**Kick-off memo: remote-controlled demolition machine**

A regional demolition and rescue contractor wants its crews out from under damaged masonry. We are to build a remote-controlled demolition machine, delivered with a grapple, at twelve a year. It is a middle-priced product: the customer compares us with established suppliers, but will pay for a machine that its own crews can repair on site.

What it must do:
- Carry 350 kg, tool and load together, 4 m out from the axis on which the arm turns, in any direction.
- Grip lumps 400 mm across.
- Take the customer's other tools. Their brackets have two 40 mm pins, 300 mm apart, and are 200 mm wide inside. Tools are to be picked up and put down with nobody near the arm.
- Cross rubble, travel at 3 km/h, and climb the customer's truck ramps at 20°. The ramps allow 1,700 mm over the running gear.
- Work four hours of mixed duty at a stretch. The sites have no mains supply.
- Obey an operator 100 m away. No single fault may defeat the stop.

Limits:
- 3,200 kg dry, with the grapple.
- 2,550 mm wide on the road, the legal limit.
- Dust, rain and falling debris are normal. Whatever is exposed will be struck.

We are a steel fabrication shop. At this volume there is no money for dies, moulds or casting patterns, and everything that is machined after welding has to pass through one boring mill. Wearing parts should be things that a crew can change with hand tools or buy from stock.

Please come back with a layout, the load cases behind it, and a plain statement of any target that you can't meet.

---

**What 350 kg at 4 m does to a small machine**

The load sets everything. I estimate 2,950 kg loaded: frame and tracks 900, legs 420, turret 650, arm and wrist 630, tool and load 350. With the load 4 m out, the common centre of gravity lies about 0.8 m from the slew axis. The ramps allow 850 mm to each side, and tracks 1,456 mm wide over their final drives put the belt's edge at 725 mm. On its tracks alone the machine tips.

Ballast would use up the mass limit, so the machine gets four outriggers. They lift the tracks 133 mm clear. Over one corner, a foot takes about half the weight, 15 kN. The 90/50 leg cylinder pushes 127 kN at 20 MPa on a 126 mm lever, 16 kN m, or 17 kN at a foot 922 mm out. Pilot check valves hold it there.

**Rubble underneath, a truck in between**

Wheels would need large tyres and suspension to cross rubble. Rubber tracks of a stock size, 250 x 52.5 x 76, do it with five rollers a side. The final drives give 2.5 kN m each at a 175 mm radius, 28 kN together; a 20° ramp asks for about 13 kN with rolling drag.

The legs must spread on site and shrink for the road. Powered swing would need four more cylinders in the rubble. Instead each bracket turns by hand on a 50 mm pin, and a 30 mm drop pin sets it. Two holes in the beam and two in the bracket give 0, 24, 36 and 60°. The knee is a flange with six M12 screws, so the shin comes off for transport.

**Reach without a long arm**

A fixed arm with this reach would be 900 mm longer when the machine works close in. I use a column, a boom and a stick, and let the boom telescope by 500 mm and the stick by 400. Fully out and level, the tool's centre line stands 4.59 m from the slew axis.

- **Column.** Load and arm make about 31 kN m at its foot. Fully forward, two 90/50 cylinders have a lever of 181 mm: 2 x 127 x 0.181 = 46 kN m.
- **Shoulder.** About 23 kN m is needed with the arm level. One 110/70 cylinder gives 41 there, and 27 at the top of its range.
- **Elbow.** About 9 kN m is needed. A 100/50 cylinder acts through guide links, because a direct lever can't cover 120° well. It gives 16 kN m stretched and 11 folded.
- **Wrist.** The 80/45 cylinder gives 11.5 kN m with the tool swung up, but only 3.8 curled in. 350 kg with its centre 1 m from the pin takes 3.4 of that; whether the rest carries wrist, rotator and coupler has to be worked out.
- **Slew.** On a 5° slope the arm pulls round with 2.4 kN m. A 400 cm³ motor through 86:14 teeth gives 5.5.

The telescopes are hot-finished square tubes, 120 x 10 in 160 x 12. At the boom's mouth the bending is about 16 kN m, or 110 MPa in the inner tube. Fully out, the pad centres are 275 mm apart, so the loaded tail pad takes 58 kN and the mouth pad, which also carries the weight beyond it, about 65. The round tail pad then sees about 10 MPa on average; whether PA6 bears the peak at its edge, and sliding under load, has to be worked out. Tube sizes stray by 1%, so the pads are skimmed to fit, and forks and windows leave 2 mm.

**Holding tools that we didn't design**

The coupler hooks one tool pin and wedges the other up into a seat with two sliding plungers. A plain locking bolt would rattle as pins wear; the 8° wedge has 5 mm of stroke left, which takes up 0.7 mm of wear. Two cylinders sprung towards the locked end drive it, and a sprung bolt shuts the hook's mouth.

A tilt cylinder and a bought worm rotator sit above. In the grapple, one 63/32 cylinder per jaw gives 62 kN x 0.127 m = 7.9 kN m, about 21 kN at the tips. Toothed sectors keep the jaws in time. The tips open to 630 mm.

**Power where there is no socket**

A cable or a battery would tie the machine to a supply. A 33 kW diesel drives a 28 cm³ load-sensing pump: 84 L/min at 20 MPa is 28 kW. The fuel tank holds 34 L; at 33 kW and 0.25 kg/kWh full load burns 9.8 L/h, so at 60% load the 32 L above the outlet last 5.4 hours.

Stopping runs on two channels, each through the lid switch, the stop button and the radio receiver to a force-guided relay. Their contacts in series feed the dump valve and the fuel solenoid, so either channel stops the machine.

**Twelve a year from plate, tube and bar**

Castings would suit the arm's joints, but there are no patterns. Links are therefore laser-cut S355 plates, mostly 6 to 25 mm, folded where that saves a weld, and welded round turned hubs. Bores that must line up are cut after welding, and so are the slew ring's seats, where a 3 mm rim is left to centre each race. Main pins come in 40, 50 and 60 mm, to keep set-ups on the boring mill few.

The main pins are turned from 42CrMo4 and run in pressed bronze bushes, which a crew can replace. Sprockets, tines, timing sectors and jaw faces are wear steel. Hoods are 2 mm folded sheet. Cylinders, motors, slew ring, rotator, valves, belts and rollers are bought.

**Hoses that survive**

A four-way rotary manifold with a slip ring takes oil and signals to a second valve bank inside the frame's spine. That leaves only one short pair of hoses and a sensor lead exposed at each leg, and a short run of four lines at each final drive. Two wrapped bundles climb the arm. They dip to the column's foot first, so its swing takes little hose. Selector blocks on the stick feed wrist and tool, which saves four pairs of hoses along the boom. Nothing runs between wrist and tilt yoke, which close on each other.

**Putting it together and getting back in**

Frame, tracks, spine valves and slew ring come first, then legs, turret, column, boom, stick, wrist and grapple. Electrics, engine, tanks and hoods follow. Seven ring screws lie under the tanks and go in from below. The engine lid lifts off once four star knobs are out, hatches open on pump and fuses, and belly covers on the spine.

**Check against the brief**

- **350 kg at 4 m, all round:** met for tipping with the legs at 24, 36 or 60°: the nearest tipping edge is 1.23 m from the slew axis, the common centre of gravity about 0.8. Fatigue of the arm's welds has to be worked out. Missed with them square: the front feet are then only 800 mm ahead of the slew axis and the common centre of gravity about 760, which leaves almost no margin, so the load-moment limiter cuts the reach. Whether the contractor can work with that is still to be asked.
- **400 mm lumps:** met, 630 mm at the tips.
- **Tool brackets:** met at nominal size; the coupler is 198 mm wide in 200. We must ask for the brackets' tolerances.
- **Hands-off tool change:** partly missed. The pins lock remotely, but the tool's two hoses are plugged in by hand. The coupler needs oil couplings that mate by themselves as the tool swings up to its latch; their room and guiding have to be worked out, and each hydraulic tool needs the other half.
- **Mass:** met on an estimate of 2,700 kg dry against 3,200; to be weighed.
- **Road width:** missed as it stands, about 2.8 m with the legs folded up. With the four shins unbolted, 24 screws, it is 2.46 m. To keep them on, the brackets must swing on past 60°; how far, and whether beams and hoses leave room, has to be worked out.
- **Running gear:** met, 1,456 mm.
- **3 km/h:** met, 3.6 with the sprockets at 55 rpm. **20° ramp:** the pull is met, grip is to be tested, there and on rubble.
- **Four hours:** met for fuel by calculation, 5.4 at 60% load; the cooler's heat balance has to be worked out.
- **100 m control:** the receiver is rated for 150 m; to be tested among walls.
- **Stop:** two channels by design; whether a short from 12 V to one output can hold both dump valve and fuel solenoid on has to be worked out, and faults to be tested.
- **Dust, rain, debris:** to be tested.
- **Site repair:** met for bushes, pins, pads and bought units; missed for the tines, the jaws' gripping edges, the timing sectors and the adapter's tool pins, which are welded in. The tines must get pinned stock teeth, narrow enough to pass each other as the jaws close, the edges bolted strips and the tool pins bolted flags; how to bolt the sectors has to be worked out.
- **Boring mill:** its travel and its hours for twelve a year are still to be checked against frame and arm.
- **Cost:** not costed; parts and hours must be priced before release.

Three weak spots remain. The rotator's ratings, 3.5 kN m and 14.5 kN m on its race, must be confirmed by its supplier. A small hard lump at full grip can bend the bars behind a jaw's face plate; they must be made stiffer, or the grip's pressure limited. And the arm can bring the grapple against the machine's own tracks: only the operator keeps it off, and the poses that the controller must bar have to be worked out. It also needs position sensors on slew, boom, stick, telescopes and wrist, which aren't in the model yet.

The model that follows still has hoses plugged by hand, brackets that stop at 60° and welded wear parts. We won't release the machine before all three are changed and the weak spots settled.

design.py (build123d, millimetres) builds the pieces and their assembly, and ends with product, the parts list, where each made piece names the folder of its shop programs. Its other words: bodies: what moves as one, the first standing still; joins: how the copies of a body hold; joints: a tree, each at 0 in the pose drawn; stops: copies that meet at the end of a range; loops: pins that close a linkage; couples: gears, screws, belts and cables; springs: their two ends; cables: drawn only; order: each copy with the way it comes from, and how far; show: about six seconds of the product at work; yearly: how many are made in a year; spec: the ratings, loads, sizes and flows of such a product; drives: what moves each axis; tools: tool points with their payload. Part 1 of 7:

FILE: design.py
"""Remote-controlled demolition machine: rubber tracks, four outriggers, a turret, a three-part arm with two telescopes, a tilting and turning wrist, and a grapple.

Every link has a frame of its own: x along it, y to the machine's left, z up. A plate is drawn in its xy plane, about its middle.
"""

from collections import defaultdict
from math import acos, asin, atan2, cos, degrees, dist, hypot, pi, radians, sin, tan
from typing import NamedTuple

from build123d import *


# ---------------------------------------------------------------- Standards and fits
S355, DC01, WEAR_STEEL, ALLOY_STEEL = "structural steel S355", "steel DC01", "wear steel 450 HB", "alloy steel 42CrMo4"  # 42CrMo4 is bought quenched and tempered
BRONZE, PA6 = "phosphor bronze", "PA6"
BLACK, OLIVE, YELLOW, ZINC = "#1e1f21 paint", "#41432e paint", "#f0ae12 plastic", "zinc steel"
PIN_PLAY, BUSH_PRESS, END_PLAY, WELD_GAP = 0.08, 0.09, 0.5, 0.4
LEAD_IN, PIN_HEAD, HUB_SHIM, CLIP_SHIM = 1, 4, 1, 2  # shims are picked to suit each fork as welded and painted: 0 to 2 beside a hub, 1 to 4 under a clip
FORK_PLAY, CLIP_GAP = END_PLAY + HUB_SHIM, END_PLAY + CLIP_SHIM
CAP_RIM, CAP_T, CAP_SCREWS = 10, 8, {40: (12, 30), 60: (16, 35)}  # head and cap of a pin with overhung eyes; pin: its cap's screw
DOWEL = (16, 32)
DOWEL_SEAT = DOWEL[0] - 0.04  # a press fit
CENTRE_HOLE, CENTRE_DEPTH, NIPPLE = 6, 20, 6  # pins are turned and ground between centres; hubs take M6 grease nipples
BUSH_FLANGE, FLAG_T, FLAG_SHOULDER = 3, 8, 4
BUSHES = {40: (48, 60, 35), 50: (60, 74, 45), 60: (70, 86, 55)}  # bore: outside, flange, length
CIRCLIPS = {25: (23.9, 1.2), 30: (28.6, 1.5), 40: (37.5, 1.75), 50: (47, 2), 60: (57, 2)}  # DIN 471, shaft: groove, thickness
SHIMS = {25: 35, 30: 42, 40: 50, 50: 62, 60: 75}  # DIN 988, shaft: outside
CLEAR = {3: 3.4, 4: 4.5, 5: 5.5, 6: 6.6, 8: 9, 10: 11, 12: 13.5, 16: 17.5}  # ISO 273, medium
PITCH = {3: 0.5, 4: 0.7, 5: 0.8, 6: 1, 8: 1.25, 10: 1.5, 12: 1.75, 16: 2}
FINE_PITCH = {14: 1.5, 20: 1.5, 22: 1.5, 24: 2, 30: 2, 48: 2}
PITCH |= FINE_PITCH
WELD_NUTS = {8: (14, 6.5), 12: (19, 10)}  # DIN 929: flats, height
HEX_HEADS = {6: (10, 4), 8: (13, 5.3), 10: (16, 6.4), 12: (18, 7.5), 16: (24, 10)}  # ISO 4017: flats, height
CAP_HEADS = {3: (5.5, 2.5), 4: (7, 3), 5: (8.5, 4), 6: (10, 5), 8: (13, 6), 10: (16, 8), 12: (18, 10), 16: (24, 14)}  # ISO 4762: head, socket
BUTTON_HEADS = {4: (7.6, 2.2, 2.5), 6: (10.5, 3.3, 4), 8: (14, 4.4, 5), 10: (17.5, 5.5, 6)}  # ISO 7380: head, height, socket
SUNK_HEAD = (13.44, 3.72, 4)  # ISO 10642 M6: head, height, socket
# Screws of M10 and over are grade 10.9; every screw is set with medium thread lock.
BEND_RADIUS = {2: 3, 3: 6, 4: 8, 5: 10, 6: 15, 8: 20, 10: 25}  # sheet: inside radius
OIL_PRESSURE = 20  # MPa
PISTON, CYLINDER_CAP = 40, 18
SENSOR_THREAD, SENSOR_SCREW, SENSOR_HEIGHT = 14, 12, 30  # pressure sensors, on ports ISO 6149 M14 x 1.5


class Ram(NamedTuple):
    """A bought cylinder. Lengths count from its mounting pin or trunnion: back and gland are the barrel's ends, closed reaches the rod's pin.

    Each is built to its joint's range, so that the piston is the stop at both ends. Its eyes are bushed; a bush without a nipple runs dry.
    """
    bore: float
    rod: float
    outside: float
    stroke: float
    closed: float
    back: float
    gland: float
    pin: float
    mount_width: float
    eye_width: float
    valve: tuple = ()  # where its block starts, where its pipe ends, and the block's length, height and width
    greased: tuple = (None, None)  # where the nipples of the barrel's and the rod's eye point
    sensed: bool = False  # its block takes a pressure sensor

    @property
    def push(self):
        return OIL_PRESSURE * pi * self.bore ** 2 / 4

    @property
    def pull(self):
        return self.push - OIL_PRESSURE * pi * self.rod ** 2 / 4

    @property
    def eyes(self):
        return self.pin + 30, max(self.pin + 30, self.rod + 16)

    def nipple(self, end):
        """The seat of the barrel's grease nipple, or with end 1 the rod's."""
        return Plane((*polar(self.eyes[end] / 2, self.greased[end]), 0), (0, 0, 1), (*polar(1, self.greased[end]), 0))

    @property
    def sensor(self):
        start, _, length, height, width = self.valve
        return Plane((start + length / 2, (self.outside + height) / 2, width / 2), (1, 0, 0), (0, 0, 1))


def polar(radius, angle, centre=(0, 0)):
    return centre[0] + radius * cos(radians(angle)), centre[1] + radius * sin(radians(angle))


def heading(start, end):
    return degrees(atan2(end[1] - start[1], end[0] - start[0]))


def shifted(point, angle, origin):
    """A point of a link, in the frame in which that link lies at origin and angle."""
    return polar(hypot(*point), heading((0, 0), point) + angle, origin)


def circle_of(count, diameter, first=0, centre=(0, 0)):
    return [polar(diameter / 2, first + k * 360 / count, centre) for k in range(count)]


def grid(xs, ys):
    return [(x, y) for x in xs for y in ys]


def both(y):
    return y, -y


def opposite(point):
    return point[0], -point[1], point[2]


def mirrored(*corners):
    """The corners of one half, followed by their images across the x axis."""
    return [*corners, *((c[0], -c[1], *c[2:]) for c in reversed(corners) if c[1])]


def flag_bolt(pin, angle=0, centre=(0, 0)):
    return polar(pin / 2 + 21, angle, centre)


def knuckle(first, first_length, second, second_length):
    """Where two links meet, to the left of the line from the first one's pin to the second one's."""
    span = dist(first, second)
    return polar(first_length, heading(first, second) + degrees(acos((span ** 2 + first_length ** 2 - second_length ** 2) / (2 * span * first_length))), first)


def eye(centre, radius):
    """In an outline: the edge runs round this centre."""
    return *centre, radius, "eye"

# ---------------------------------------------------------------- Frame: x forward from its middle, z from the ground
SWING_X, SWING_Y = 950, 775
FRAME_T, BEAM_T, FRAME_TOP, BEAM_BOTTOM, SPINE_BOTTOM = 8, 12, 727, 621, 430
SPINE_END, SPINE_HALF, SPINE_T = 1120, 180, 6
BEAM_FRONT, BEAM_BACK, BEAM_END = (200, 375), (-190, 300), 66  # from the line of the swing pins
WEB_T, WEB_INSET, WEB_LAP = 8, 12, 10  # the webs run on along the swing hubs, and are welded to them
DECK_END = SWING_X + BEAM_BACK[0]
SWING_HUB = (80, BUSHES[50][0], FRAME_TOP - BEAM_BOTTOM)
LOCK_RADIUS, LOCK_PIN, LOCK_HOLE, SWING_RANGE, SWING_SET = 150, 30, 30.6, 60, 36
BEAM_LOCKS, EAR_LOCKS = (20, -16), (20, 44)  # two holes in the beam and two in the ear give swings of 0, 24, 36 and 60
LOCK_HOLES = [polar(LOCK_RADIUS, a - 90, (0, SWING_Y)) for a in BEAM_LOCKS]
SWING_STOP = (30, 48)  # across the bracket's back, where the beam's tip meets it
HOSE_HOLE, LEG_HOSE_AT, DRIVE_HOSE_AT = 70, (70, 110), (-600, 520)  # hose holes
SPINE_WINDOW, SPINE_COVER, SPINE_SCREWS = (230, 110), (330, 160, 3), grid(both(140), both(52))
HAND_HOLE, BELLY_COVER, BELLY_SCREWS = (400, 260), (440, 330, 4), grid((-170, 0, 170), both(150))
SPINE_MIDDLE = (SPINE_BOTTOM + BEAM_BOTTOM) / 2
CROSS_BEAMS, CROSS_SECTION, CROSS_WALL = (520, -350), (140, 100), 6
FRONT_FACE, FRONT_SIZE, FRONT_Z, FRONT_T = 1307, (750, 220), 720, 4
FRONT_DEPTH, FRONT_END_T = FRONT_FACE - SWING_X - BEAM_FRONT[0], 6
FRONT_PLATE, FRONT_SCREWS = (700, 160, 3), grid((-330, 0, 330), both(62))
FRONT_PLUGS, BOX_COVER, BOX_COVER_AT = grid(both(260), [-90]), (100, 6), (-80, -48)
SLEW_X, SLEW_ANGLE = 150, -33  # slew ring and drive
SLEW_MODULE, RING_TEETH, PINION_TEETH, PINION_SHIFT = 6, 86, 14, 0.4
RING_OUTSIDE, RING_RACE, RING_HEIGHT, RING_STEP = 720, 630, 50, 12
RING_PILOT, RING_BALLS = RING_RACE - 2, (RING_STEP + RING_HEIGHT) / 2
SEAT_T, SEAT_RIM, SEAT_PLAY = 22, 3, 0.1  # each seat is faced after welding, and the rim that is left centres its race
INNER_BOLTS, OUTER_CIRCLE = circle_of(24, 575, 7.5), circle_of(24, 690, 7.5)
TURNED_BOLTS = OUTER_CIRCLE[5:9] + OUTER_CIRCLE[14:17]  # those under the tanks go in from below
OUTER_BOLTS = [point for point in OUTER_CIRCLE if point not in TURNED_BOLTS]
KEY_HOLE, KEY_HOLES = 28, [shifted(point, SLEW_ANGLE, (SLEW_X, 0)) for point in TURNED_BOLTS]
RING_DRAIN, RING_DRAINS, SWIVEL_SEAL = 20, grid([SLEW_X], both(225)), (140, 10)  # let water out of the ring, beside the spine; the seal shuts the deck round the manifold
RING_BASE = FRAME_TOP + SEAT_T
RING_TOP = RING_BASE + RING_STEP + RING_HEIGHT
LOWER_SEAT, GUSSET_X, GUSSET_T = (660, 520), 130, 10
SWIVEL_SPINDLE, SWIVEL_BARREL, SWIVEL_HEIGHT, SWIVEL_FLATS, SWIVEL_BOLTS = 70, 120, 135, 105, circle_of(4, 160, 45)  # rotary manifold
LEG_VALVES_X, LEG_VALVE_BOLTS = 840, grid(both(130), both(70))
HAND_HOLES_X = (SLEW_X, -750)

# ---------------------------------------------------------------- Track: z from the axles
GAUGE, AXLE_Z = 1200, 338
BELT_WIDTH, BELT_PITCH, BELT_LINKS, SPROCKET_TEETH = 250, 52.5, 76, 21  # stock belt 250 x 52.5 x 76
BELT_INSIDE, BELT_BACK, BELT_TREAD = 158, 185, 205
PITCH_RADIUS = SPROCKET_TEETH * BELT_PITCH / (2 * pi)
WHEELBASE = (BELT_LINKS - SPROCKET_TEETH) * BELT_PITCH / 2
IDLER = (700, 0)
SPROCKET = (IDLER[0] - WHEELBASE, 0)
SPROCKET_T, SPROCKET_TIP, HUB_PILOT, DRIVE_PILOT = 20, 180, 170, 165  # final drive
SPROCKET_BOLTS, DRIVE_BOLTS = circle_of(9, 205), circle_of(9, 192)
TRACK_INSIDE, TRACK_T, TRACK_TOP, TRACK_BACK = 70, 10, 110, -550
TRACK_OUTSIDE = TRACK_INSIDE + TRACK_T
ROLLER_D, ROLLER_SHAFT = 120, 40
ROLLERS = [(x, ROLLER_D / 2 - BELT_INSIDE) for x in range(480, -481, -240)]
RECOIL, SLOT_BUSH, IDLER_SLOT = 25, 30, (-40, 20)  # back to fit the belt, forward to take up its stretch
FORK_T, FORK_HEIGHT, FORK_BACK = 10, 70, 490
FORK_OUTSIDE = TRACK_INSIDE - 1
FORK_LINE = mirrored((IDLER[0] + 40, FORK_OUTSIDE - FORK_T / 2), (FORK_BACK + FORK_T / 2, FORK_OUTSIDE - FORK_T / 2))
TENSIONER_BOLTS, TENSIONER_ROD, RECOIL_SPRING = grid(both(22), [0]), 30, (88, 52, 245)
BULKHEAD_X, BULKHEAD_T, TENSIONER_NUT = 125, 15, (46, 30)
ROD_NUT_Z = BULKHEAD_X - BULKHEAD_T - FORK_BACK  # on the tensioner
ROD_END_Z = ROD_NUT_Z - TENSIONER_NUT[1] - 4
DRIVE_RIB, DRIVE_RIB_Z = (210, 50), (10, 70)
GREASE_VALVE, GREASE_WINDOW, GREASE_SCREWS = 70, (84, 56), grid(both(57), [0])  # the valve lies so far behind the fork; its window follows it through the take-up
GREASE_COVER = (FORK_BACK - GREASE_VALVE, 0)

# ---------------------------------------------------------------- Leg bracket: x outward from the swing pin, z from the ground
LEG_ROOT, LEG_RAM_BASE = (130, 688), (140, 832)
EAR_T, EAR_HALF, BRACKET_BACK, BRACKET_BACK_T = 15, 68, 75, 10
EAR_LOW, EAR_HIGH = BEAM_BOTTOM - BUSH_FLANGE - FORK_PLAY, FRAME_TOP + BUSH_FLANGE + FORK_PLAY
BRACKET_INSIDE, BRACKET_T, BRACKET_TIES = 52, 12, ((60, 772), (125, 775))  # holes for hose ties
EAR_HOLES, EAR_TAIL = [polar(LOCK_RADIUS, 180 + a) for a in EAR_LOCKS], 36
SWING_PIN, BRACKET_PIN = (50, EAR_HIGH - EAR_LOW + 2 * EAR_T), (40, 2 * (BRACKET_INSIDE + BRACKET_T))
BRACKET_FLANGE, BRACKET_SCREWS = (78, 5), circle_of(4, 58, 45)  # thin, for the leg passes over it
LOCK_LENGTH, LOCK_HEAD, LOCK_HANDLE, LOCK_HANDLE_Z = 140, (40, 40), (10, 80), 28  # lock pin

# ---------------------------------------------------------------- Leg: from its root pin
LEG_RANGE, LEG_ROD_PIN = [-25, 75], (668, -284)
LEG_INSIDE, LEG_T, DOUBLER_T, LEG_NOSE = 72, 6, 5, 48
LEG_CREST, LEG_SLOPE, LEG_BACK_LENGTH, LEG_HEEL = (275, 120), -31, 553, (35, -98)
KNEE, KNEE_ANGLE, KNEE_HEIGHT, KNEE_T, KNEE_WIDTH = polar(LEG_BACK_LENGTH, LEG_SLOPE, LEG_CREST), -77, 281, 12, 164
KNEE_BOTTOM = polar(KNEE_HEIGHT, KNEE_ANGLE, KNEE)
KNEE_BOLTS = grid((55, 140, 225), both(58))
BELLY_SLOPE = heading(LEG_HEEL, KNEE_BOTTOM)
BELLY = [polar(8, BELLY_SLOPE + 90, polar(s, BELLY_SLOPE, LEG_HEEL)) for s in (90, dist(LEG_HEEL, KNEE_BOTTOM) - 9)]
LEG_BOSS, LEG_HUB = (70, 40, 22), (64, BUSHES[40][0], 2 * (LEG_INSIDE - FORK_PLAY - BUSH_FLANGE))
LEG_PIN = (40, 2 * (LEG_INSIDE + LEG_BOSS[2]))
LEG_RAM = Ram(90, 50, 102, 222, 611, 42, 420, 40, 2 * (BRACKET_INSIDE - FORK_PLAY), 2 * (LEG_INSIDE - FORK_PLAY), (260, 85, 80, 36, 50), (120, None), True)

# ---------------------------------------------------------------- Shin: x down the knee flange, z outward; foot: from its pin
SHIN_SECTION, SHIN_WALL, SHIN_TOP, SHIN_GUSSETS = (90, 90), 6, 58, (282, 370)
SHIN_AXIS = 2 * KNEE_T + SHIN_SECTION[1] / 2
FOOT_HEIGHT, FOOT_WIDTH, FOOT_T, FOOT_LUG_T = 80, 190, 6, 10
SHIN_PIN = ((LEG_ROOT[1] + KNEE[1] - FOOT_HEIGHT + SHIN_AXIS * cos(radians(KNEE_ANGLE))) / -sin(radians(KNEE_ANGLE)), SHIN_AXIS)
SHIN_END = SHIN_PIN[0] + 35
FOOT_INSIDE = SHIN_SECTION[0] / 2 + FORK_PLAY
FOOT_PIN = (30, 2 * (FOOT_INSIDE + FOOT_LUG_T))
SOLE = FOOT_T - FOOT_HEIGHT
FOOT_LINE = [(x, SOLE - FOOT_T / 2 + lift) for x, lift in ((-170, 16), (-134, 0), (134, 0), (170, 16))]
FOOT_WEB = ((120, SOLE + 2.5), (61, -28))

# ---------------------------------------------------------------- Turret: x forward from the slew axis, z from the ground
UPPER_SEAT, DECK_T = (752, 630), 12
SERVICE_HOLE, SERVICE_AT = 50, (278, 0)  # over the inner race's screws and teeth
DECK_BOTTOM = RING_TOP + SEAT_T
DECK_TOP = DECK_BOTTOM + DECK_T
HOOD_T, HOOD_INSIDE, HOOD_OUTSIDE, HOOD_TOP, HOOD_BACK = 2, {1: 240, -1: 150}, 580, 1455, -450
HOOD_FRONTS = {1: [(100, DECK_TOP), (100, 1128), (-260, HOOD_TOP)], -1: [(-98, DECK_TOP), (-98, 1428), (-125, HOOD_TOP)]}
TAIL, BAY_FRONT, BAY_SKIRT = (-950, 213), -290, 1120
TAIL_LINE = mirrored((HOOD_BACK - 2, HOOD_OUTSIDE - 2), TAIL)
TAIL_VENTS, VENT = grid(range(-180, 181, 15), range(915, 1246, 110)), (95, 11)  # the grille is as large as the cooler
HOOD_SCREW_Z, HOOD_TAB = DECK_TOP + 28, (40, 45, 8)
HOOD_SIDE_SCREWS, HOOD_FRONT_SCREWS, HOOD_UPPER_SCREW = {1: (55, -200, -415), -1: (-150, -415)}, (530,), (BAY_FRONT - 28, 1385)
HATCH, HATCH_AT, HATCH_SCREWS, CLINCH_HOLE = (180, 155), {1: (-315, 1000), -1: (-353, 1150)}, grid(both(76), both(63)), 8.75
HOOD_PANEL_SCREWS = {1: grid((-175, -385), [1165]), -1: []}
TAIL_SCREWS, LID_KNOBS = (180, 500), (60, 520)  # along each slanted wall
COLUMN_FOOT, COLUMN_RAM_BASE = (-70, 945), (160, 895)  # a lever of 180 is left with the column fully forward
TURRET_INSIDE, TURRET_CHEEK_T, TURRET_LUG_INSIDE, TURRET_LUG_T = 116, 20, 204, 15
FOOT_PIVOT_PIN, FOOT_FLAG = (60, 2 * (TURRET_INSIDE + TURRET_CHEEK_T)), -50
COLUMN_BASE_PIN, COLUMN_BASE_FLAG = (60, TURRET_LUG_INSIDE + TURRET_LUG_T - TURRET_INSIDE), -25
PINION_AT, PINION_WIDTH, PINION_BOTTOM = (-(RING_TEETH - PINION_TEETH) * SLEW_MODULE / 2, 0), 45, RING_BASE + 3
MOTOR_SPLINE, MOTOR_PILOT, MOTOR_BOLTS = (8, 36, 42, 7), 125, circle_of(4, 160, 45)  # spline ISO 14, 8 x 36 x 42 with teeth 7 wide; four-bolt flange ISO 3019-2
FORK_BOLTS = grid([130], both(45))

# Power unit, tanks and electrics
ENGINE_X, CRANK_Z, MOUNT_HEIGHT, ENGINE_FOOT_T = -505, 1040, 45, 12
ENGINE_MOUNTS = [(ENGINE_X + x, y) for x, y in grid(both(145), (180, -290))]
FLYWHEEL_FACE, PUMP_BOLTS, PUMP_PILOT = 270, grid(both(73), [0]), 101.6  # SAE B two-bolt flange
PUMP_INLET, TAILPIPE, TAILPIPE_D = (125, 165), (60, 335), 44  # inlet: below the crank and from the flange; tailpipe: y, and above the crank
COOLER_X, COOLER, COOLER_BOLTS, FAN = -895, (80, 410, 470), grid([105], both(185)), 385
COOLER_PORTS, COOLER_STUB = grid(both(178), (40, 370)), 65  # oil on the left, coolant on the right
FAN_GUARD = (45, 3, 11)  # from the core; wire; pitch, which leaves gaps of 8
HEADER, HEADER_Y, HEADER_FOOT_T, HEADER_BOLTS = (100, 130, 105), -105, 5, grid([0], both(80))  # on the cooler; half full, its level is 25 above the cylinder head
FILL_AT, FILL_THREAD, FILL_SCREW = (0, 170), 22, 14  # on the cooler's oil outlet
WALL_T, WALL_SPAN, WALL_TOP = 6, (250, HOOD_OUTSIDE - HOOD_T - 1), 1440
ARM_VALVES_AT, ARM_VALVE_BOLTS, ARM_VALVES_T = (400, 1250), grid(both(115), both(50)), 87
RECEIVER_AT, CONTROLLER_AT, FUSE_BOX_AT, FUSE_BOX = (400, 1390), (-350, 1185), (-485, 1175), (100, 150, 70)
RECEIVER, CONTROLLER = (170, 70, 50), (135, 170, 45)
CASE_BOLTS = {"receiver": grid(both(70), [0]), "controller": grid(both(35), both(70)), "fuses": grid([0], both(55))}
RELAY_BOX_AT, RELAY_BOX, RELAY_BOX_BOLTS = (-485, 1345), (130, 170, 60), grid([0], both(78))
BOARD, BOARD_HOLES, LID_SCREWS = (96, 130, 1.6), grid(both(42), both(59)), grid(both(58), both(78))
GLANDS, PLUG_X, PLUG_PITCH = grid(range(60, -61, -24), [42]), -33, 5.08
PLUGS = ((51, 2), (37, 4), (13, 4), (-11, 3), (-30, 2), (-44, 2))  # each one's first pin and its count of pins
BATTERY_AT, BATTERY, BATTERY_STRAP_T = (-418, -440), (238, 129, 212), 3  # JIS B24
BATTERY_POLES = grid([-95], both(35))
STRAP_WIDTH, STRAP_HALF = 40, (BATTERY[1] + BATTERY_STRAP_T) / 2 + END_PLAY
STRAP_LINE = [(side * (STRAP_HALF + out), up + BATTERY_STRAP_T / 2) for side in (-1, 1) for out, up in ((32, 0), (0, 0), (0, BATTERY[2] - 8))[::-side]]
BATTERY_BOLTS = [(BATTERY_AT[0], BATTERY_AT[1] + y) for y in both(BATTERY[1] / 2 + 22)]
TANK_T, TANK_SPANS, TANK_FOOT, TANK_BOLTS_Y = 3, {1: (254, 564), -1: (158, 564)}, (30, 290, 15), (420, 535)  # oil, 42 L, on the left; fuel, 34 L, on the right
TANK_BOTTOM, TANK_BACK = DECK_TOP + TANK_FOOT[2] + TANK_T, -272
TANK_LINES = {1: [(84, TANK_BOTTOM), (84, 1118), (-136, 1318)], -1: [(-114, TANK_BOTTOM), (-114, 1410)]}  # up the front, to the top
TANK_WIDTHS = {side: outer - inner - 2 * TANK_T for side, (inner, outer) in TANK_SPANS.items()}
TANK_FEET, TANK_PAD_T, FUEL_OPENING = {1: (0, -170), -1: (-135, -247)}, 12, 100
TANK_MIDDLES = {side: sum(span) / 2 for side, span in TANK_SPANS.items()}
FOOT_MIDDLE = TANK_MIDDLES[1]
FILTER_AT, FILTER_HOLE, FILTER_BOLTS = (-215, TANK_MIDDLES[1]), 72, grid([0], both(55))
FILLER_AT, FILLER_HOLE, FILLER_BOLTS = (-195, 225), 50, circle_of(6, 73)  # flange of a standard filler-breather
TANK_MOUTHS = {1: (FILTER_AT, FILTER_HOLE), -1: (FILLER_AT, FILLER_HOLE)}
SENDER_AT, SENDER_LENGTH, SIGHT_GLASS_AT, SIGHT_OPENING = (-195, 350), 540, (-190, 1245), 44  # the glass marks the oil's level with the rods half out
PORT_T, TAIL_LENGTH, HOSE_TAILS = 20, 45, {"Oil": (48, 55, 45, 40), "Drain": (22, 27, 16, 13), "Fuel": (14, 19, 8, 6)}  # fine thread, flats, barb, bore
SUCTION, CASE_DRAIN, FUEL_OUTLET, FUEL_RETURN = (FLYWHEEL_FACE + PUMP_INLET[1], CRANK_Z - PUMP_INLET[0]), (500, 1030), (345, 893), (310, 1040)
TANK_PORTS = {1: (("Oil", SUCTION), ("Drain", CASE_DRAIN)), -1: (("Fuel", FUEL_OUTLET), ("Fuel", FUEL_RETURN))}
DRAIN_PLUGS, DRAIN_PLUG_LENGTH, BAFFLE_Z, BAFFLE_LENGTH = {1: (-85, 480), -1: (-191, 480)}, 14, 985, 210
RETURN_HOLE, RETURN_HOLE_D, SKIRT_NOTCH = (282, 1395), 44, (10, 170, BAY_SKIRT - 60, 1320)
BATTERY_STOP = (100, 25, 6)
LAMP_AT, LAMP_LENGTH, LAMP_BOLTS, CAMERA_AT, CAMERA_BOLTS = (-295, 400), 240, grid([0], both(90)), (-390, 490), circle_of(3, 70)
STOP_BUTTON_AT, KEY_SWITCH_AT, SWITCH_THREAD, KNOB_SCREW = (300, 1330), (380, 1330), 22, 15  # along the right slanted wall
LID_SWITCH_RUN, LID_SWITCH_DROP, SWITCH_TAB = 230, 30, (44, 50, 8)
AERIAL_AT, AERIAL_HEIGHT = (-400, 250), 110  # on the right hood

# ---------------------------------------------------------------- Column: x from its foot to the shoulder, z to the rear
COLUMN_LENGTH, COLUMN_ANGLE, COLUMN_RANGE = 1030, 73, [-45, 15]
COLUMN_INSIDE, COLUMN_T, COLUMN_PLATE_T = 98, 12, 8
COLUMN_BACK, COLUMN_FRONT = ((140, 72), (900, 68)), ((380, 54), (900, -5))
COLUMN_HUB = (90, BUSHES[60][0], 2 * (TURRET_INSIDE - FORK_PLAY - BUSH_FLANGE))
COLUMN_RAM_Y, COLUMN_RAM = 170, Ram(90, 50, 102, 234, 863, 75, 640, 60, TURRET_LUG_INSIDE - TURRET_INSIDE - TURRET_CHEEK_T - 2 * FORK_PLAY, 60, (510, 85, 100, 45, 60), (100, 0), True)
SHOULDER_BOSS = (100, 60, COLUMN_RAM_Y - COLUMN_RAM.eye_width / 2 - FORK_PLAY - COLUMN_INSIDE)
SHOULDER_PIN = (60, 2 * COLUMN_RAM_Y + COLUMN_RAM.eye_width + 2 * END_PLAY)
CROSS_PIN, CROSS_PIN_Y = (12, SHOULDER_BOSS[0]), 125  # keeps the shoulder pin from turning; it lies square to the column, where the pin's bending is least
LIFT_BASE, LIFT_BASE_PIN = (185, -20), (60, 2 * (COLUMN_INSIDE + COLUMN_T))
ANGLE_SENSOR, ANGLE_SENSOR_AT, ANGLE_SENSOR_BOLTS = (70, 50, 24), (-290, -60), grid(both(26), [0])  # on the column's back, from its middle
SHOULDER = polar(COLUMN_LENGTH, COLUMN_ANGLE, COLUMN_FOOT)

# ---------------------------------------------------------------- Both telescopes
OUTER_TUBE, OUTER_WALL, INNER_TUBE, INNER_WALL, TUBE_CORNER = 160, 12, 120, 10, 16  # hot-finished tubes
PAD_PLAY = 0.4  # the pads are skimmed to suit the tubes as delivered
PAD_T = (OUTER_TUBE - INNER_TUBE) / 2 - OUTER_WALL - PAD_PLAY  # pads
TUBE_STRAY = 2  # room in forks, pins and windows for the 1% by which EN 10210 lets a tube's size stray
MOUTH_PAD, PAD_LIP, TAIL_PAD, PAD_SPIGOT = (100, 118), 12, 88, 24
COLLAR, COLLAR_CORNER, COLLAR_T, KEEPER_T = 212, 40, 25, 10  # mouth collars and pad keepers
KEEPER_SCREWS = mirrored((45, 93), (93, 45))
CHEEK_T, LINK_T, LINK_INSIDE = 15, 15, 96.5
LINK_PIN = (40, 2 * (LINK_INSIDE + LINK_T))
LINK_HUB = (64, BUSHES[40][0], 2 * (LINK_INSIDE - FORK_PLAY - BUSH_FLANGE))
SHORT_LINK_INSIDE, LINK_TIE, PLAIN_BUSHES, PLAIN_LENGTH = 41, 40, {40: 46, 50: 58}, 25  # plain bushes, bore: outside
KNUCKLE_PIN, LINK_BOSS_LENGTH = (50, LINK_PIN[1]), LINK_INSIDE - END_PLAY - SHORT_LINK_INSIDE
ELBOW_BOSS, WRIST_BOSS = (74, PLAIN_BUSHES[50], LINK_BOSS_LENGTH), (60, PLAIN_BUSHES[40], LINK_BOSS_LENGTH)  # link bearings
LEVER_HUB = (80, BUSHES[50][0], INNER_TUBE - 2 * (FORK_PLAY + BUSH_FLANGE))
GUIDE_FLAGS = {"Elbow": (12, 168), "Wrist": (22, 158)}  # where the flags of a guide link's two pins point
STUB_PIN, STUB_FLANGE, STUB_BOLTS, GREASE_WAY = (50, 45), (100, 10), circle_of(4, 78, 45), (5, 4)  # stub pins

# ---------------------------------------------------------------- Boom: from the shoulder; its head is drawn 200 out
BOOM_ANGLE, BOOM_RANGE, BOOM_AXIS = -6, [-15, 75], -25
BOOM_OUTER, BOOM_INNER, BOOM_OUT = (120, 990), (290, 1430), 200
BOOM_MOUTH_PADS, BOOM_TAIL_PADS = BOOM_OUTER[1] - MOUTH_PAD[0] / 2, (365, 365)  # tail pads: top and bottom, sides
BOOM_HUB = (100, BUSHES[60][0], 2 * (COLUMN_INSIDE - FORK_PLAY - BUSH_FLANGE))
LIFT_LUG, LIFT_LUG_PIN, LIFT_LUG_FLAG = (240, -160), (60, OUTER_TUBE + 2 * CHEEK_T), 150
LIFT_RAM = Ram(110, 70, 127, 385, 700, 50, 550, 60, 2 * (COLUMN_INSIDE - FORK_PLAY), OUTER_TUBE - 2 * TUBE_STRAY, (430, 130, 90, 30, 50), (-90, -90))
REACH_BASE, REACH_ROD, REACH_Y = (190, 78), (1300, 78), 133
REACH_RAM = Ram(63, 45, 73, 500, REACH_ROD[0] - REACH_BASE[0] - BOOM_OUT, 40, 640, 40, 73, 73, (520, 70, 70, 26, 36))
REACH_PIN = (REACH_RAM.pin, 2 * REACH_Y + REACH_RAM.eye_width + 2 * FORK_PLAY)
HEAD_INSIDE, HEAD_T, HEAD_BULKHEADS, HEAD_BOTTOM = 83.5, 12, (1233, 1410), -105
ELBOW, ELBOW_GUIDE, ELBOW_TRUNNION = (1655, 78), (1530, 33), (1225, 225)
ELBOW_PIN, ELBOW_FLAG, TRUNNION_EAR, TRUNNION_DOUBLER_T = (50, 2 * (HEAD_INSIDE + HEAD_T)), -135, 60, 8
TRUNNION_BOLTS = [shifted(point, 0, ELBOW_TRUNNION) for point in STUB_BOLTS]
ELBOW_GUIDE_LENGTH, ELBOW_LINK_LENGTH, HEAD_BELLY = 250, 240, ((1425, -95), (1520, -30))  # the links leave a lever of 96 with the stick folded
HOSE_GUIDE_T, HOSE_EYE, SHOULDER_EYE, ELBOW_EYE = 8, (124, 100), (130, 135, 190), (1350, 188, 240)  # eye: outside and bore
ELBOW_RAM = Ram(100, 50, 115, 345, 124.6, -365, 72, STUB_PIN[0], 2 * (HEAD_INSIDE - FORK_PLAY), 2 * (SHORT_LINK_INSIDE - FORK_PLAY), (-160, -335, 80, 36, 50), (None, 60))

# ---------------------------------------------------------------- Stick: from the elbow; drawn fully in
STICK_ANGLE, ELBOW_RANGE, STICK_AXIS = -42.5, [-85, 35], 74
STICK_INNER, STICK_OUTER, STICK_SLOT = (45, 960), (162, 965), (898, 46)
STICK_MOUTH_PADS, STICK_TAIL_PADS = STICK_OUTER[0] + MOUTH_PAD[0] / 2, (885, 825)
STICK_CHEEK_T, STICK_LEVER, LEVER_FLAG = 12, (-80, 190), -60
ELBOW_HUB = (84, BUSHES[50][0], 2 * (HEAD_INSIDE - FORK_PLAY - BUSH_FLANGE))
LEVER_PIN = (50, INNER_TUBE + 2 * STICK_CHEEK_T)
STICK_RAM_BASE, STICK_RAM_ROD, STICK_PIPE_HOLE, NOSE_HOLE = (930, STICK_AXIS), (105, STICK_AXIS), (870, STICK_AXIS), (992, 54)
STICK_HOLE_D, PIPE_OPENING_X = 56, 835
STICK_RAM = Ram(63, 40, 73, 400, STICK_RAM_BASE[0] - STICK_RAM_ROD[0], 35, 700, 30, INNER_TUBE - 2 * INNER_WALL - 3 * TUBE_STRAY, INNER_TUBE - 2 * INNER_WALL - 2 * TUBE_STRAY)
STICK_CROSS_TUBE = (STICK_SLOT[1] - 4, OUTER_TUBE - 2 * OUTER_WALL - 3 * TUBE_STRAY)
STICK_BASE_PIN, STICK_ROD_PIN = (30, LIFT_LUG_PIN[1]), (30, LEVER_PIN[1])
STICK_TOP, STICK_BOTTOM = STICK_AXIS + OUTER_TUBE / 2, STICK_AXIS - OUTER_TUBE / 2
WRIST_PIVOT, WRIST_GUIDE, WRIST_GUIDE_LENGTH, WRIST_LINK_LENGTH = (1233, 113), (1062, 99), 270, 210
NOSE_TOP_END, NOSE_BELLY = 1185, [(STICK_OUTER[1], STICK_BOTTOM + 5), (1050, STICK_BOTTOM + 5), (1205, 62)]
PITCH_BASE, PITCH_EAR_INSIDE, PITCH_EAR_T = (105, 232), 46, 10
PITCH_BASE_PIN, PITCH_BASE_FLAG = (40, 2 * (PITCH_EAR_INSIDE + PITCH_EAR_T)), -45
PITCH_RAM = Ram(80, 45, 92, 450, 754, 42, 660, 40, 2 * (PITCH_EAR_INSIDE - FORK_PLAY), 2 * (SHORT_LINK_INSIDE - FORK_PLAY), (570, 90, 70, 26, 36), (100, 75))
GUARD_SPAN, GUARD_Y, GUARD_Z, GUARD_T = (250, 700), 190, (-8, 62), 4
SELECTOR_Y, SELECTOR_X, SELECTOR_BOLTS, SELECTOR_LENGTH = 133, -115, grid(both(55), [0]), 180  # from the guard's middle
COUPLING_X, COUPLING_BOLTS, COUPLINGS, COUPLING_LENGTH = 165, grid([0], both(24)), grid((-28, 0, 28), (-48, -72)), 130

# ---------------------------------------------------------------- Wrist: from the pitch pin, level
PITCH_RANGE, WRIST_LEVER, TOOL_X = [-65, 85], (225, 35), 160
WRIST_FLOOR, WRIST_FLOOR_T, WRIST_LUG_T, WRIST_LUG_X = -70, 12, 20, 139.5  # lugs: their inner faces, from the tool's axis
CLIP_WIRE, CLIP_PIN_TAIL = 4, 17
WRIST_PINS, WRIST_FLAG = (((0, 0), 195), (WRIST_LEVER, 100)), 145  # each pin with the angle of its clip; the flags lie so much further round
WRIST_PEGS = [flag_bolt(LINK_PIN[0], angle + WRIST_FLAG, point) for point, angle in WRIST_PINS]
CLIP_HOLE, CLIP_AT = CLIP_WIRE + 0.2, LINK_PIN[1] / 2 + CLIP_GAP + CLIP_WIRE / 2
TILT_Z, TILT_RANGE, TILT_X = -135, [-40, 40], 125
TILT_TRUNNION, TILT_EYE = (200, 140), (170, -95)  # y and z from the tilt axis
TILT_RAM = Ram(50, 30, 60, 245, 103, -330, 25, 25, 74, 30, (-125, -305, 50, 24, 30))
TILT_BLOCK_T, TILT_BLOCK_END, TILT_BLOCK_BOLTS = 25, 27, (-27, 27)
TILT_BUSH, TILT_BLOCK_FOOT = 28, LINK_INSIDE + LINK_T - TILT_TRUNNION[0]
WRIST_WALLS, WRIST_WALL_TOP = [TILT_X + x for x in both(24)], 25  # carry the tilt cylinder's moment across to the far side
TILT_BLOCK_X = [TILT_X + way * (TILT_RAM.mount_width / 2 + END_PLAY + TILT_BLOCK_T / 2) for way in (1, -1)]
TILT_LUG_T = 10
TILT_ROD_PIN = (TILT_RAM.pin, TILT_RAM.eye_width + 2 * (END_PLAY + TILT_LUG_T))
TILT_PAD, TILT_PAD_AT, TILT_BASE_T, TILT_BASE_BOLTS = (124, 86), (TILT_X - TOOL_X, 113, -75), 15, grid(both(46), both(27))  # on the rotator's side

# ---------------------------------------------------------------- Rotator: from the tilt axis
YOKE_TOP, YOKE_T, YOKE_HALF, YOKE_EAR_T = -15, 15, (113, 110), PLAIN_LENGTH
ROTATOR_D, ROTATOR_TOP, ROTATOR_FACE, WORM_AT, WORM_END, WORM_RATIO = 224, -30, -130, (-118, -75), 115, 48
WHEEL_D, WHEEL_WIDTH, WHEEL_HUB, OUTPUT_FLANGE = 192, 34, 176, 204  # 48 teeth of module 4, several of them in the hourglass worm at once
ROTATOR_BOLTS, SWIVEL_D = circle_of(6, 170, 0), 100
OUTPUT_BOLTS, OUTPUT_DOWELS, OUTPUT_DEPTH, DOWEL_DEPTH = circle_of(8, 120, 22.5), grid(both(76), [0]), 28, 18
PORT_BLOCK, PORT_Z, PORT_Y = (-139, 90, 52), -86, 22  # its face, width and height; behind the housing, below all that the wrist sweeps as it tilts
REDUCER_AT, REDUCER_THREAD, REDUCER_SCREW = (-121, PORT_BLOCK[1] / 2, PORT_Z), 22, 16

# ---------------------------------------------------------------- Coupler and adapter: from the rotator's face
TOOL_TURN, COUPLER_TOP_T, COUPLER_INSIDE, COUPLER_T = -73, 15, 79, 20
TOOL_PIN, TOOL_PIN_SPAN, TOOL_PIN_SLOPE, TOOL_WIDTH = 40, 300, 10, 200  # tool face: two pins of 40, 300 apart, in a bracket 200 wide
HOOK_PIN = (150, -56)
LATCH_PIN = polar(-TOOL_PIN_SPAN, TOOL_PIN_SLOPE, HOOK_PIN)
PLUNGER, PLUNGER_Y, LOCK_STROKE = (30, -15, 76), 56, 40  # along the line of the pins, from the latch pin
PLUNGER_Z, WEDGE_ANGLE, WEDGE_TAKE_UP = -30, 8, 5  # a flat on each plunger wedges the pin into its seat; the cylinders have stroke left for wear
PLUNGER_KEY, PLUNGER_KEYS, HEAD_POCKET = (4, 26), grid(both(PLUNGER_Y), [-10.5]), 20  # a spring pin from the yoke keeps each flat square; the yoke's screw heads pass into the guide
CATCH_AT, CATCH_PLATE = (TOOL_PIN_SPAN + 29, -TOOL_PIN / 2 - 1), (44, 15)  # a sprung bolt shuts the hook's mouth
CATCH_PIN, CATCH_BORE, CATCH_THREAD, CATCH_BODY, CATCH_LIFT = 16, 20, 24, 50, 23
TOOL_COUPLING_X, TOOL_COUPLING_BOLTS, TOOL_COUPLINGS = 168, grid([0], both(18)), grid(both(40), [22])
LOCK_GUIDE, LOCK_GUIDE_HALF, LOCK_YOKE_T, LOCK_RAM_Y, LOCK_RAM_X, LOCK_WALL_T = (28, 68), 25, 15, 20, (135, 235), 12
ADAPTER_FLOOR, ADAPTER_T, ADAPTER_SPAN = -215, 15, (-110, 190)
GRAPPLE_BOLTS, GRAPPLE_DOWELS = grid(both(65), (*both(50), *both(88))), grid(both(65), [0])  # in the grapple's frame

# ---------------------------------------------------------------- Grapple: from the top of its head; jaw: from its pin
GRAPPLE_TOP, GRAPPLE_FLANGE = ADAPTER_FLOOR - ADAPTER_T, (190, 244, 15)
JAW_PIVOT, JAW_RANGE, JAW_RAM_BASE, JAW_RAM_ROD = (56, -217), [-34, 20], (166, -44), (141, -133)
GRAPPLE_INSIDE, GRAPPLE_T, GRAPPLE_RIB_X = 110, 12, 38
JAW_PIN, CHEEK_PLUG, CHEEK_PLUG_AT = (40, 2 * (GRAPPLE_INSIDE + GRAPPLE_T)), 22, (0, -254)
JAW_INSIDE, JAW_T, JAW_BACK_T, JAW_LIP = 92, 12, 10, (40, 15)
JAW_HUB = (64, BUSHES[40][0], 2 * (GRAPPLE_INSIDE - FORK_PLAY - BUSH_FLANGE))
JAW_BACK = [(136, 110), (183, 60), (196, -40), (188, -148), (168, -228)]
JAW_TEETH, TINE_T, TINES = [(128, -200), (128, -172), (113, -172), (113, -158), (100, -158), (100, -143), (88, -143), (88, -125)], 25, ([0], [60, -60])
JAW_RAM = Ram(63, 32, 73, 109.6, 258.8, 46, 227, 30, 32, 32)
JAW_LUG_INSIDE, JAW_LUG_T, GRAPPLE_BAR_T = JAW_RAM.eye_width / 2 + END_PLAY, 10, 15
JAW_RAM_PIN, JAW_ROD_PIN = ((JAW_RAM.pin, 2 * (JAW_LUG_INSIDE + thickness)) for thickness in (GRAPPLE_BAR_T, JAW_LUG_T))
JAW_RAM_STUD, STUD_WASHER, STUD_NUT = (20, 30), (37, 21, 3), (30, 18, 24)  # on the cylinder's pin; washer ISO 7089; nut ISO 10511: flats, hexagon, height
JAW_PIN_OUTLET, TINE_TAIL, TINE_BOLTS = 62, 34, (18, 50)  # grease leaves the pin so far from its end, between the bushes; a tine's tail, and its bolts along it
JAW_FACE, JAW_FACE_SPAN, JAW_FACE_T = (JAW_TEETH[1], JAW_TEETH[5]), (-28, 146), 6  # a plate along the roots of the teeth keeps the load off rod and gland
FACE_BAR, FACE_BARS, FACE_SCREW_Y = (30, 12), (60, 128), 65
SECTOR_GUARD, SECTOR_GUARD_Z = (50, 8), -57  # a bar under the timing teeth, from the jaws' pins
SECTOR_TEETH, SECTOR_MODULE, SECTOR_T = 14, 8, 25  # two against each side of a jaw, to bear a whole cylinder's torque
SECTOR_Y = [side * (JAW_INSIDE - k * SECTOR_T) for side in (1, -1) for k in (0.5, 1.5)]


# ================================================================ Sketches
def outline(*corners):
    """A face of lines and arcs: a corner (x, y) is sharp, (x, y, r) is rounded, and eye(centre, r) goes round a centre."""
    corners, lines, arcs = list(corners), [], []
    if sum(a[0] * b[1] - a[1] * b[0] for a, b in zip(corners, corners[1:] + corners[:1])) < 0:
        corners.reverse()
    for a, b in zip(corners, corners[1:] + corners[:1]):
        ra, rb = (corner[2] if len(corner) == 4 else 0 for corner in (a, b))
        way = heading(a, b) + degrees(asin((ra - rb) / dist(a[:2], b[:2])))
        lines.append([polar(ra, way - 90, a), polar(rb, way - 90, b), way])
    for corner, before, after in zip(corners, lines[-1:] + lines, lines):
        if len(corner) == 3:
            setback = corner[2] * abs(tan(radians(after[2] - before[2]) / 2))
            before[1], after[0] = polar(-setback, before[2], corner), polar(setback, after[2], corner)
        if len(corner) > 2:
            arcs.append(Edge.make_tangent_arc(before[1], polar(1, before[2]), after[0]))
    return Face(Wire([Edge.make_line(a, b) for a, b, _ in lines if dist(a, b) > 1e-6] + arcs))


def oblong(x0, x1, y0, y1, radius=0):
    return outline(*((x, y, radius) if radius else (x, y) for x, y in ((x0, y0), (x1, y0), (x1, y1), (x0, y1))))


def centred(length, width, radius=0):
    return oblong(-length / 2, length / 2, -width / 2, width / 2, radius)


def disc(diameter, centre=(0, 0)):
    return Pos(*centre) * Face(Wire.make_circle(diameter / 2))


def slot(start, end, width):
    return outline(eye(start, width / 2), eye(end, width / 2))


def folded(line, thickness):
    """The section of a sheet that is bent along this middle line."""
    inside, sides = BEND_RADIUS[thickness], {1: [], -1: []}
    ways = [heading(a, b) for a, b in zip(line, line[1:])]
    for side, corners in sides.items():
        corners.append(polar(side * thickness / 2, ways[0] + 90, line[0]))
        for point, before, after in zip(line[1:], ways, ways[1:]):
            turn = (after - before + 180) % 360 - 180
            corner = polar(side * thickness / 2 / cos(radians(turn / 2)), before + turn / 2 + 90, point)
            corners.append((*corner, inside if side * turn > 0 else inside + thickness))
        corners.append(polar(side * thickness / 2, ways[-1] + 90, line[-1]))
    return outline(*sides[1], *reversed(sides[-1]))


def box_section(size, wall, corner=None):
    corner = corner or 2 * wall
    return centred(size[0], size[1], corner) - centred(size[0] - 2 * wall, size[1] - 2 * wall, corner - wall)


def half_section(*corners):
    """Corners (radius, z) of a piece that is round about z."""
    return Plane.XZ * outline(*corners)


def toothed(teeth, module, tip, root, shift=0.0, backlash=0.3, first=0):
    """A wheel's outline with involute flanks of 20 degrees; a tooth points along the angle first."""
    pitch, edges = teeth * module / 2, []
    base = pitch * cos(radians(20))
    involute = lambda r: degrees(tan(a := acos(min(base / r, 1))) - a)
    half = lambda r: degrees((pi * module / 2 + 2 * shift * module * tan(radians(20)) - backlash) / (2 * pitch)) + involute(pitch) - involute(r)
    low = max(root, base)
    radii = (low, (low + tip) / 2, tip)
    for k in range(teeth):
        at, gap = first + k * 360 / teeth, 360 / teeth
        for side in (-1, 1):
            edges.append(Edge.make_three_point_arc(*(polar(r, at + side * half(r)) for r in radii)))
            if low > root:
                edges.append(Edge.make_line(polar(root, at + side * half(low)), polar(low, at + side * half(low))))
        edges.append(Edge.make_three_point_arc(*(polar(tip, at + side * half(tip)) for side in (-1, 0, 1))))
        edges.append(Edge.make_three_point_arc(*(polar(root, at + a) for a in (half(low), gap / 2, gap - half(low)))))
    return Face(Wire(edges))


# ================================================================ Features, for use inside BuildPart
def plate(sketch, thickness, mode=Mode.ADD):
    extrude(sketch, thickness / 2, both=True, mode=mode)


def layer(sketch, low, high, plane=Plane.XY, mode=Mode.ADD):
    extrude(plane.offset(low) * sketch, high - low, dir=plane.z_dir, mode=mode)

def window(sketch, low=-100, high=100, plane=Plane.XY):
    layer(sketch, low, high, plane, Mode.SUBTRACT)


def holes(diameter, points, low=-100, high=100, plane=Plane.XY):
    with Locations(*(plane.offset((low + high) / 2) * Pos(*point) for point in points)):
        Cylinder(diameter / 2, high - low, mode=Mode.SUBTRACT)


def tapped(diameter, points, mouth, bottom, plane=Plane.XY):
    """The threads of a bought unit, as the product lists them."""
    return [{"male": False, "d": diameter, "pitch": PITCH[diameter], "from": plane.from_local_coords((*p, mouth)), "to": plane.from_local_coords((*p, bottom))} for p in points]


def stud(diameter, start, end):
    """An outside thread of a bought piece, along its z."""
    return [thread | {"male": True} for thread in tapped(diameter, [(0, 0)], start, end)]


# ================================================================ Families of pieces
def strip(length, width, thickness):
    with BuildPart() as piece:
        plate(centred(length, width), thickness)
    return piece.part


def bent_strip(line, thickness, width):
    with BuildPart() as piece:
        plate(folded(line, thickness), width)
    return piece.part


def sleeve(outside, bore, length, nipple_at=None, lead_in=LEAD_IN):
    """A hub, boss or spacer, with a lead-in at each end. A hub's nipple fills the room between its two bushes."""
    a, b, h, c = bore / 2, outside / 2, length / 2, lead_in
    with BuildPart() as piece:
        revolve(half_section(*mirrored((a, h - c), (a + c, h), (b - c, h), (b, h - c))), Axis.Z)
        if nipple_at is not None:
            holes(NIPPLE, [(0, nipple_at)], 0, outside, Plane.YZ)
    return piece.part


def bush(bore):
    """Flanged; the flange bears on z = 0. The bore closes to its size as the bush is pressed in."""
    outside, flange, length = BUSHES[bore]
    a, b, c = (bore + BUSH_PRESS) / 2, (outside + BUSH_PRESS) / 2, LEAD_IN
    with BuildPart() as piece:
        revolve(half_section((a + c, BUSH_FLANGE), (flange / 2, BUSH_FLANGE), (flange / 2, 0), (b, 0), (b, c - length), (b - c, -length),
                             (a + c, -length), (a, c - length), (a, BUSH_FLANGE - c)), Axis.Z)
    return piece.part


def pin_tail(diameter):
    """How far a pin with a circlip stands beyond its grip."""
    return CLIP_GAP + 2 + diameter / 10


def clip_end(diameter, grip):
    """The corners of a pin's -z end, with its DIN 471 groove."""
    r, h, (groove, clip) = (diameter - PIN_PLAY) / 2, grip / 2, CIRCLIPS[diameter]
    near, far, tail = -h - CLIP_GAP, -h - CLIP_GAP - clip - 0.1, -h - pin_tail(diameter)
    return [(r, near), (groove / 2, near), (groove / 2, far), (r, far), (r, tail + LEAD_IN), (r - LEAD_IN, tail), (0, tail)]


def headed_pin(diameter, grip):
    """Head at +z, groove at -z; the origin is the middle of the grip."""
    r, head, h, c = (diameter - PIN_PLAY) / 2, diameter / 2 + 4, grip / 2, LEAD_IN
    with BuildPart() as piece:
        revolve(half_section((0, h + PIN_HEAD), (head - c, h + PIN_HEAD), (head, h + PIN_HEAD - c), (head, h), (r, h), *clip_end(diameter, grip)), Axis.Z)
        holes(CENTRE_HOLE, [(0, 0)], -h - pin_tail(diameter), CENTRE_DEPTH - h - pin_tail(diameter))
        holes(CENTRE_HOLE, [(0, 0)], h + PIN_HEAD - CENTRE_DEPTH, h + PIN_HEAD)
    return piece.part


def capped_pin(diameter, grip, cross_hole_at=None):
    """Carries a cylinder's eye outside each of its bearings: a broad head at +z keeps one on, and a cap that is screwed to its end the other."""
    r, head, h, c, (screw, length) = (diameter - PIN_PLAY) / 2, diameter / 2 + CAP_RIM, grip / 2, LEAD_IN, CAP_SCREWS[diameter]
    with BuildPart() as piece:
        revolve(half_section((0, h + CAP_T), (head - c, h + CAP_T), (head, h + CAP_T - c), (head, h), (r, h), (r, 2 * c - h), (r - 2 * c, -h), (0, -h)), Axis.Z)
        holes(screw, [(0, 0)], -h, length - 5 - h)
        holes(CENTRE_HOLE, [(0, 0)], h + CAP_T - CENTRE_DEPTH, h + CAP_T)
        if cross_hole_at:
            holes(CROSS_PIN[0], [(0, cross_hole_at)], plane=Plane.YZ)
    return piece.part


def pin_cap(diameter):
    with BuildPart() as piece:
        plate(disc(diameter + 2 * CAP_RIM), CAP_T)
        holes(CLEAR[CAP_SCREWS[diameter][0]], [(0, 0)])
    return piece.part


def grease_way(ram, end):
    if ram.greased[end] is not None:
        holes(NIPPLE, [(0, 0)], -ram.eyes[end] / 2, 1, ram.nipple(end))


def barrel(ram, cross_tube=None):
    """Along +x from its mount: an eye, which a cross tube may lengthen, or trunnions where the barrel reaches back past it."""
    floor = ram.back + CYLINDER_CAP
    with BuildPart() as piece:
        layer(disc(ram.outside), ram.back, ram.gland, Plane.YZ)
        chamfer(piece.edges().filter_by(GeomType.CIRCLE), 3)
        if ram.back > 0:
            plate(disc(ram.eyes[0]), ram.mount_width)
            plate(oblong(0, ram.back + 5, -ram.pin / 2 - 8, ram.pin / 2 + 8), min(ram.mount_width, 0.6 * ram.outside))
            if cross_tube:
                plate(disc(cross_tube[0]), cross_tube[1])
            holes(ram.pin, [(0, 0)])
            grease_way(ram, 0)
        elif ram.pin < 40:
            plate(centred(ram.pin + 14, ram.outside + 10, 6), ram.mount_width)
            plate(disc(ram.pin - PIN_PLAY), ram.mount_width + 48)
        else:
            plate(centred(ram.pin + 24, ram.outside + 14, 6), ram.mount_width)
            for side in (1, -1):
                holes(ram.pin, [(0, 0)], *sorted((side * (ram.mount_width / 2 - 27), side * ram.mount_width)))
        holes(ram.bore, [(0, 0)], floor, floor + ram.stroke + PISTON, Plane.YZ)
        holes(ram.rod + 0.1, [(0, 0)], floor, ram.gland, Plane.YZ)
    return piece.part


def piston_rod(ram):
    """Along -x from its eye."""
    end = ram.back + CYLINDER_CAP - ram.closed
    with BuildPart() as piece:
        layer(disc(ram.rod), end, -ram.pin / 2, Plane.YZ)
        layer(disc(ram.bore - 0.1), end, end + PISTON, Plane.YZ)
        plate(disc(ram.eyes[1]), ram.eye_width)
        holes(ram.pin, [(0, 0)])
        grease_way(ram, 1)
    return piece.part


def holding_valve(ram):
    """The valve block on a barrel's +y side, with its cartridges and the steel pipe to the other end."""
    start, pipe_to, length, height, width = ram.valve
    low = ram.outside / 2
    with BuildPart() as piece:
        plate(oblong(start, start + length, low, low + height, 3), width)
        for z in both(width / 4):
            layer(Pos(low + height / 2, z) * outline(*circle_of(6, 0.42 * width)), start - 16, start + length + 16, Plane.YZ)
        layer(disc(12, (low + 12, 0)), *sorted((start + length / 2, pipe_to)), Plane.YZ)
        plate(oblong(pipe_to - 12, pipe_to + 12, low, low + 24, 3), 22)
        if ram.sensed:
            holes(SENSOR_THREAD, [(0, 0)], -SENSOR_SCREW - 3, 0, ram.sensor)
    return piece.part


def shank(diameter, length):
    revolve(half_section((0, 0), (diameter / 2, 0), (diameter / 2, 0.6 - length), (diameter / 2 - 0.6, -length), (0, -length)), Axis.Z)


def hexagon(flats):
    return outline(*circle_of(6, flats / cos(radians(30))))


def make_bolt(diameter, length):
    flats, height = HEX_HEADS[diameter]
    with BuildPart() as piece:
        layer(hexagon(flats), 0, height)
        shank(diameter, length)
    return piece.part


def make_cap_screw(diameter, length):
    head, socket = CAP_HEADS[diameter]
    with BuildPart() as piece:
        layer(disc(head), 0, diameter)
        window(hexagon(socket), 0.45 * diameter, diameter)
        shank(diameter, length)
    return piece.part


def make_button_screw(diameter, length):
    head, height, socket = BUTTON_HEADS[diameter]
    with BuildPart() as piece:
        revolve(half_section((0, 0), (head / 2, 0), (head / 2, 0.15 * height), (0.4 * head, 0.7 * height), (0.24 * head, height), (0, height)), Axis.Z)
        window(hexagon(socket), 0.4 * height, height)
        shank(diameter, length)
    return piece.part


def make_sunk_screw(length):
    """M6."""
    head, height, socket = SUNK_HEAD
    with BuildPart() as piece:
        revolve(half_section((0, 0), (head / 2, 0), (3, -height), (0, -height)), Axis.Z)
        shank(6, length)
        window(hexagon(socket), -2.6, 0)
    return piece.part


def nut(diameter, flats, height):
    with BuildPart() as piece:
        layer(hexagon(flats), 0, height)
        holes(diameter, [(0, 0)])
    return piece.part


def grommet(hole, grip):
    """Lines a hole of this outline; the flange bears on z = 0, and a lip closes behind the grip."""
    grown = lambda by: Face(hole.outer_wire().offset_2d(by))
    with BuildPart() as piece:
        layer(grown(6), 0, 4)
        layer(hole, -grip, 0)
        layer(grown(1.5), -grip - 3, -grip)
        window(grown(-5), -grip - 3, 4)
    return piece.part


def make_weld_nut_m8():
    return nut(8, *WELD_NUTS[8])


def make_weld_nut_m12():
    return nut(12, *WELD_NUTS[12])


def make_dowel(diameter, length):
    r, c = diameter / 2, 0.8
    with BuildPart() as piece:
        revolve(half_section((0, 0), (r - c, 0), (r, c), (r, length - c), (r - c, length), (0, length)), Axis.Z)
    return piece.part


def make_spring_pin(diameter, length):
    """As it sits in its hole, with its slot closed."""
    return sleeve(diameter, 0.6 * diameter, length, lead_in=diameter / 20)


def make_pressure_sensor():
    with BuildPart() as piece:
        layer(hexagon(19), 0, 8)
        layer(disc(18), 8, SENSOR_HEIGHT)
        shank(SENSOR_THREAD, SENSOR_SCREW)
    return piece.part


def make_grease_nipple():
    with BuildPart() as piece:
        layer(hexagon(7), 0, 3)
        revolve(half_section((0, 3), (2.4, 3), (2.4, 6), (3.25, 7.5), (2, 10), (0, 10)), Axis.Z)
        shank(NIPPLE, 6)
    return piece.part


def make_circlip(shaft):
    groove, thickness = CIRCLIPS[shaft]
    with BuildPart() as piece:
        layer(disc(shaft + 7) - disc(groove), 0, thickness)
        window(oblong(0, shaft, -1, 1))
    return piece.part


def make_shim(shaft, thickness):
    with BuildPart() as piece:
        layer(disc(SHIMS[shaft]) - disc(shaft + 0.2), 0, thickness)
    return piece.part


def flag_pin(diameter, grip, clipped=False, outlet=None):
    """Its spigot, at +z, is welded into a flag; the origin is the middle of the grip. One that joins two loose links has a DIN 471 groove at -z."""
    r, spigot, h, c = (diameter - PIN_PLAY) / 2, diameter / 2 - FLAG_SHOULDER, grip / 2, LEAD_IN
    tail = clip_end(diameter, grip) if clipped else [(r, 2 * c - h), (r - 2 * c, -h), (0, -h)]
    with BuildPart() as piece:
        revolve(half_section((0, h + FLAG_T), (spigot, h + FLAG_T), (spigot, h), (r, h), *tail), Axis.Z)
        holes(CENTRE_HOLE, [(0, 0)], tail[-1][1], tail[-1][1] + CENTRE_DEPTH)
        if outlet:
            holes(NIPPLE, [(0, 0)], h, h + FLAG_T)
            holes(GREASE_WAY[0], [(0, 0)], h + FLAG_T - outlet - 4, h)
            holes(GREASE_WAY[1], [(0, h + FLAG_T - outlet)], 0, diameter, Plane.YZ)
        else:
            holes(CENTRE_HOLE, [(0, 0)], h + FLAG_T - CENTRE_DEPTH, h + FLAG_T)
    return piece.part


def flag(diameter):
    """Keeps a pin from turning and from coming out."""
    with BuildPart() as piece:
        plate(outline(eye((0, 0), diameter / 2 + 12), eye(flag_bolt(diameter), 13)), FLAG_T)
        holes(diameter - 2 * FLAG_SHOULDER + WELD_GAP, [(0, 0)])
        holes(CLEAR[10], [flag_bolt(diameter)])
    return piece.part


def make_flag_40():
    return flag(40)


def make_flag_50():
    return flag(50)


def make_flag_60():
    return flag(60)


def make_pin_cap_40():
    return pin_cap(40)
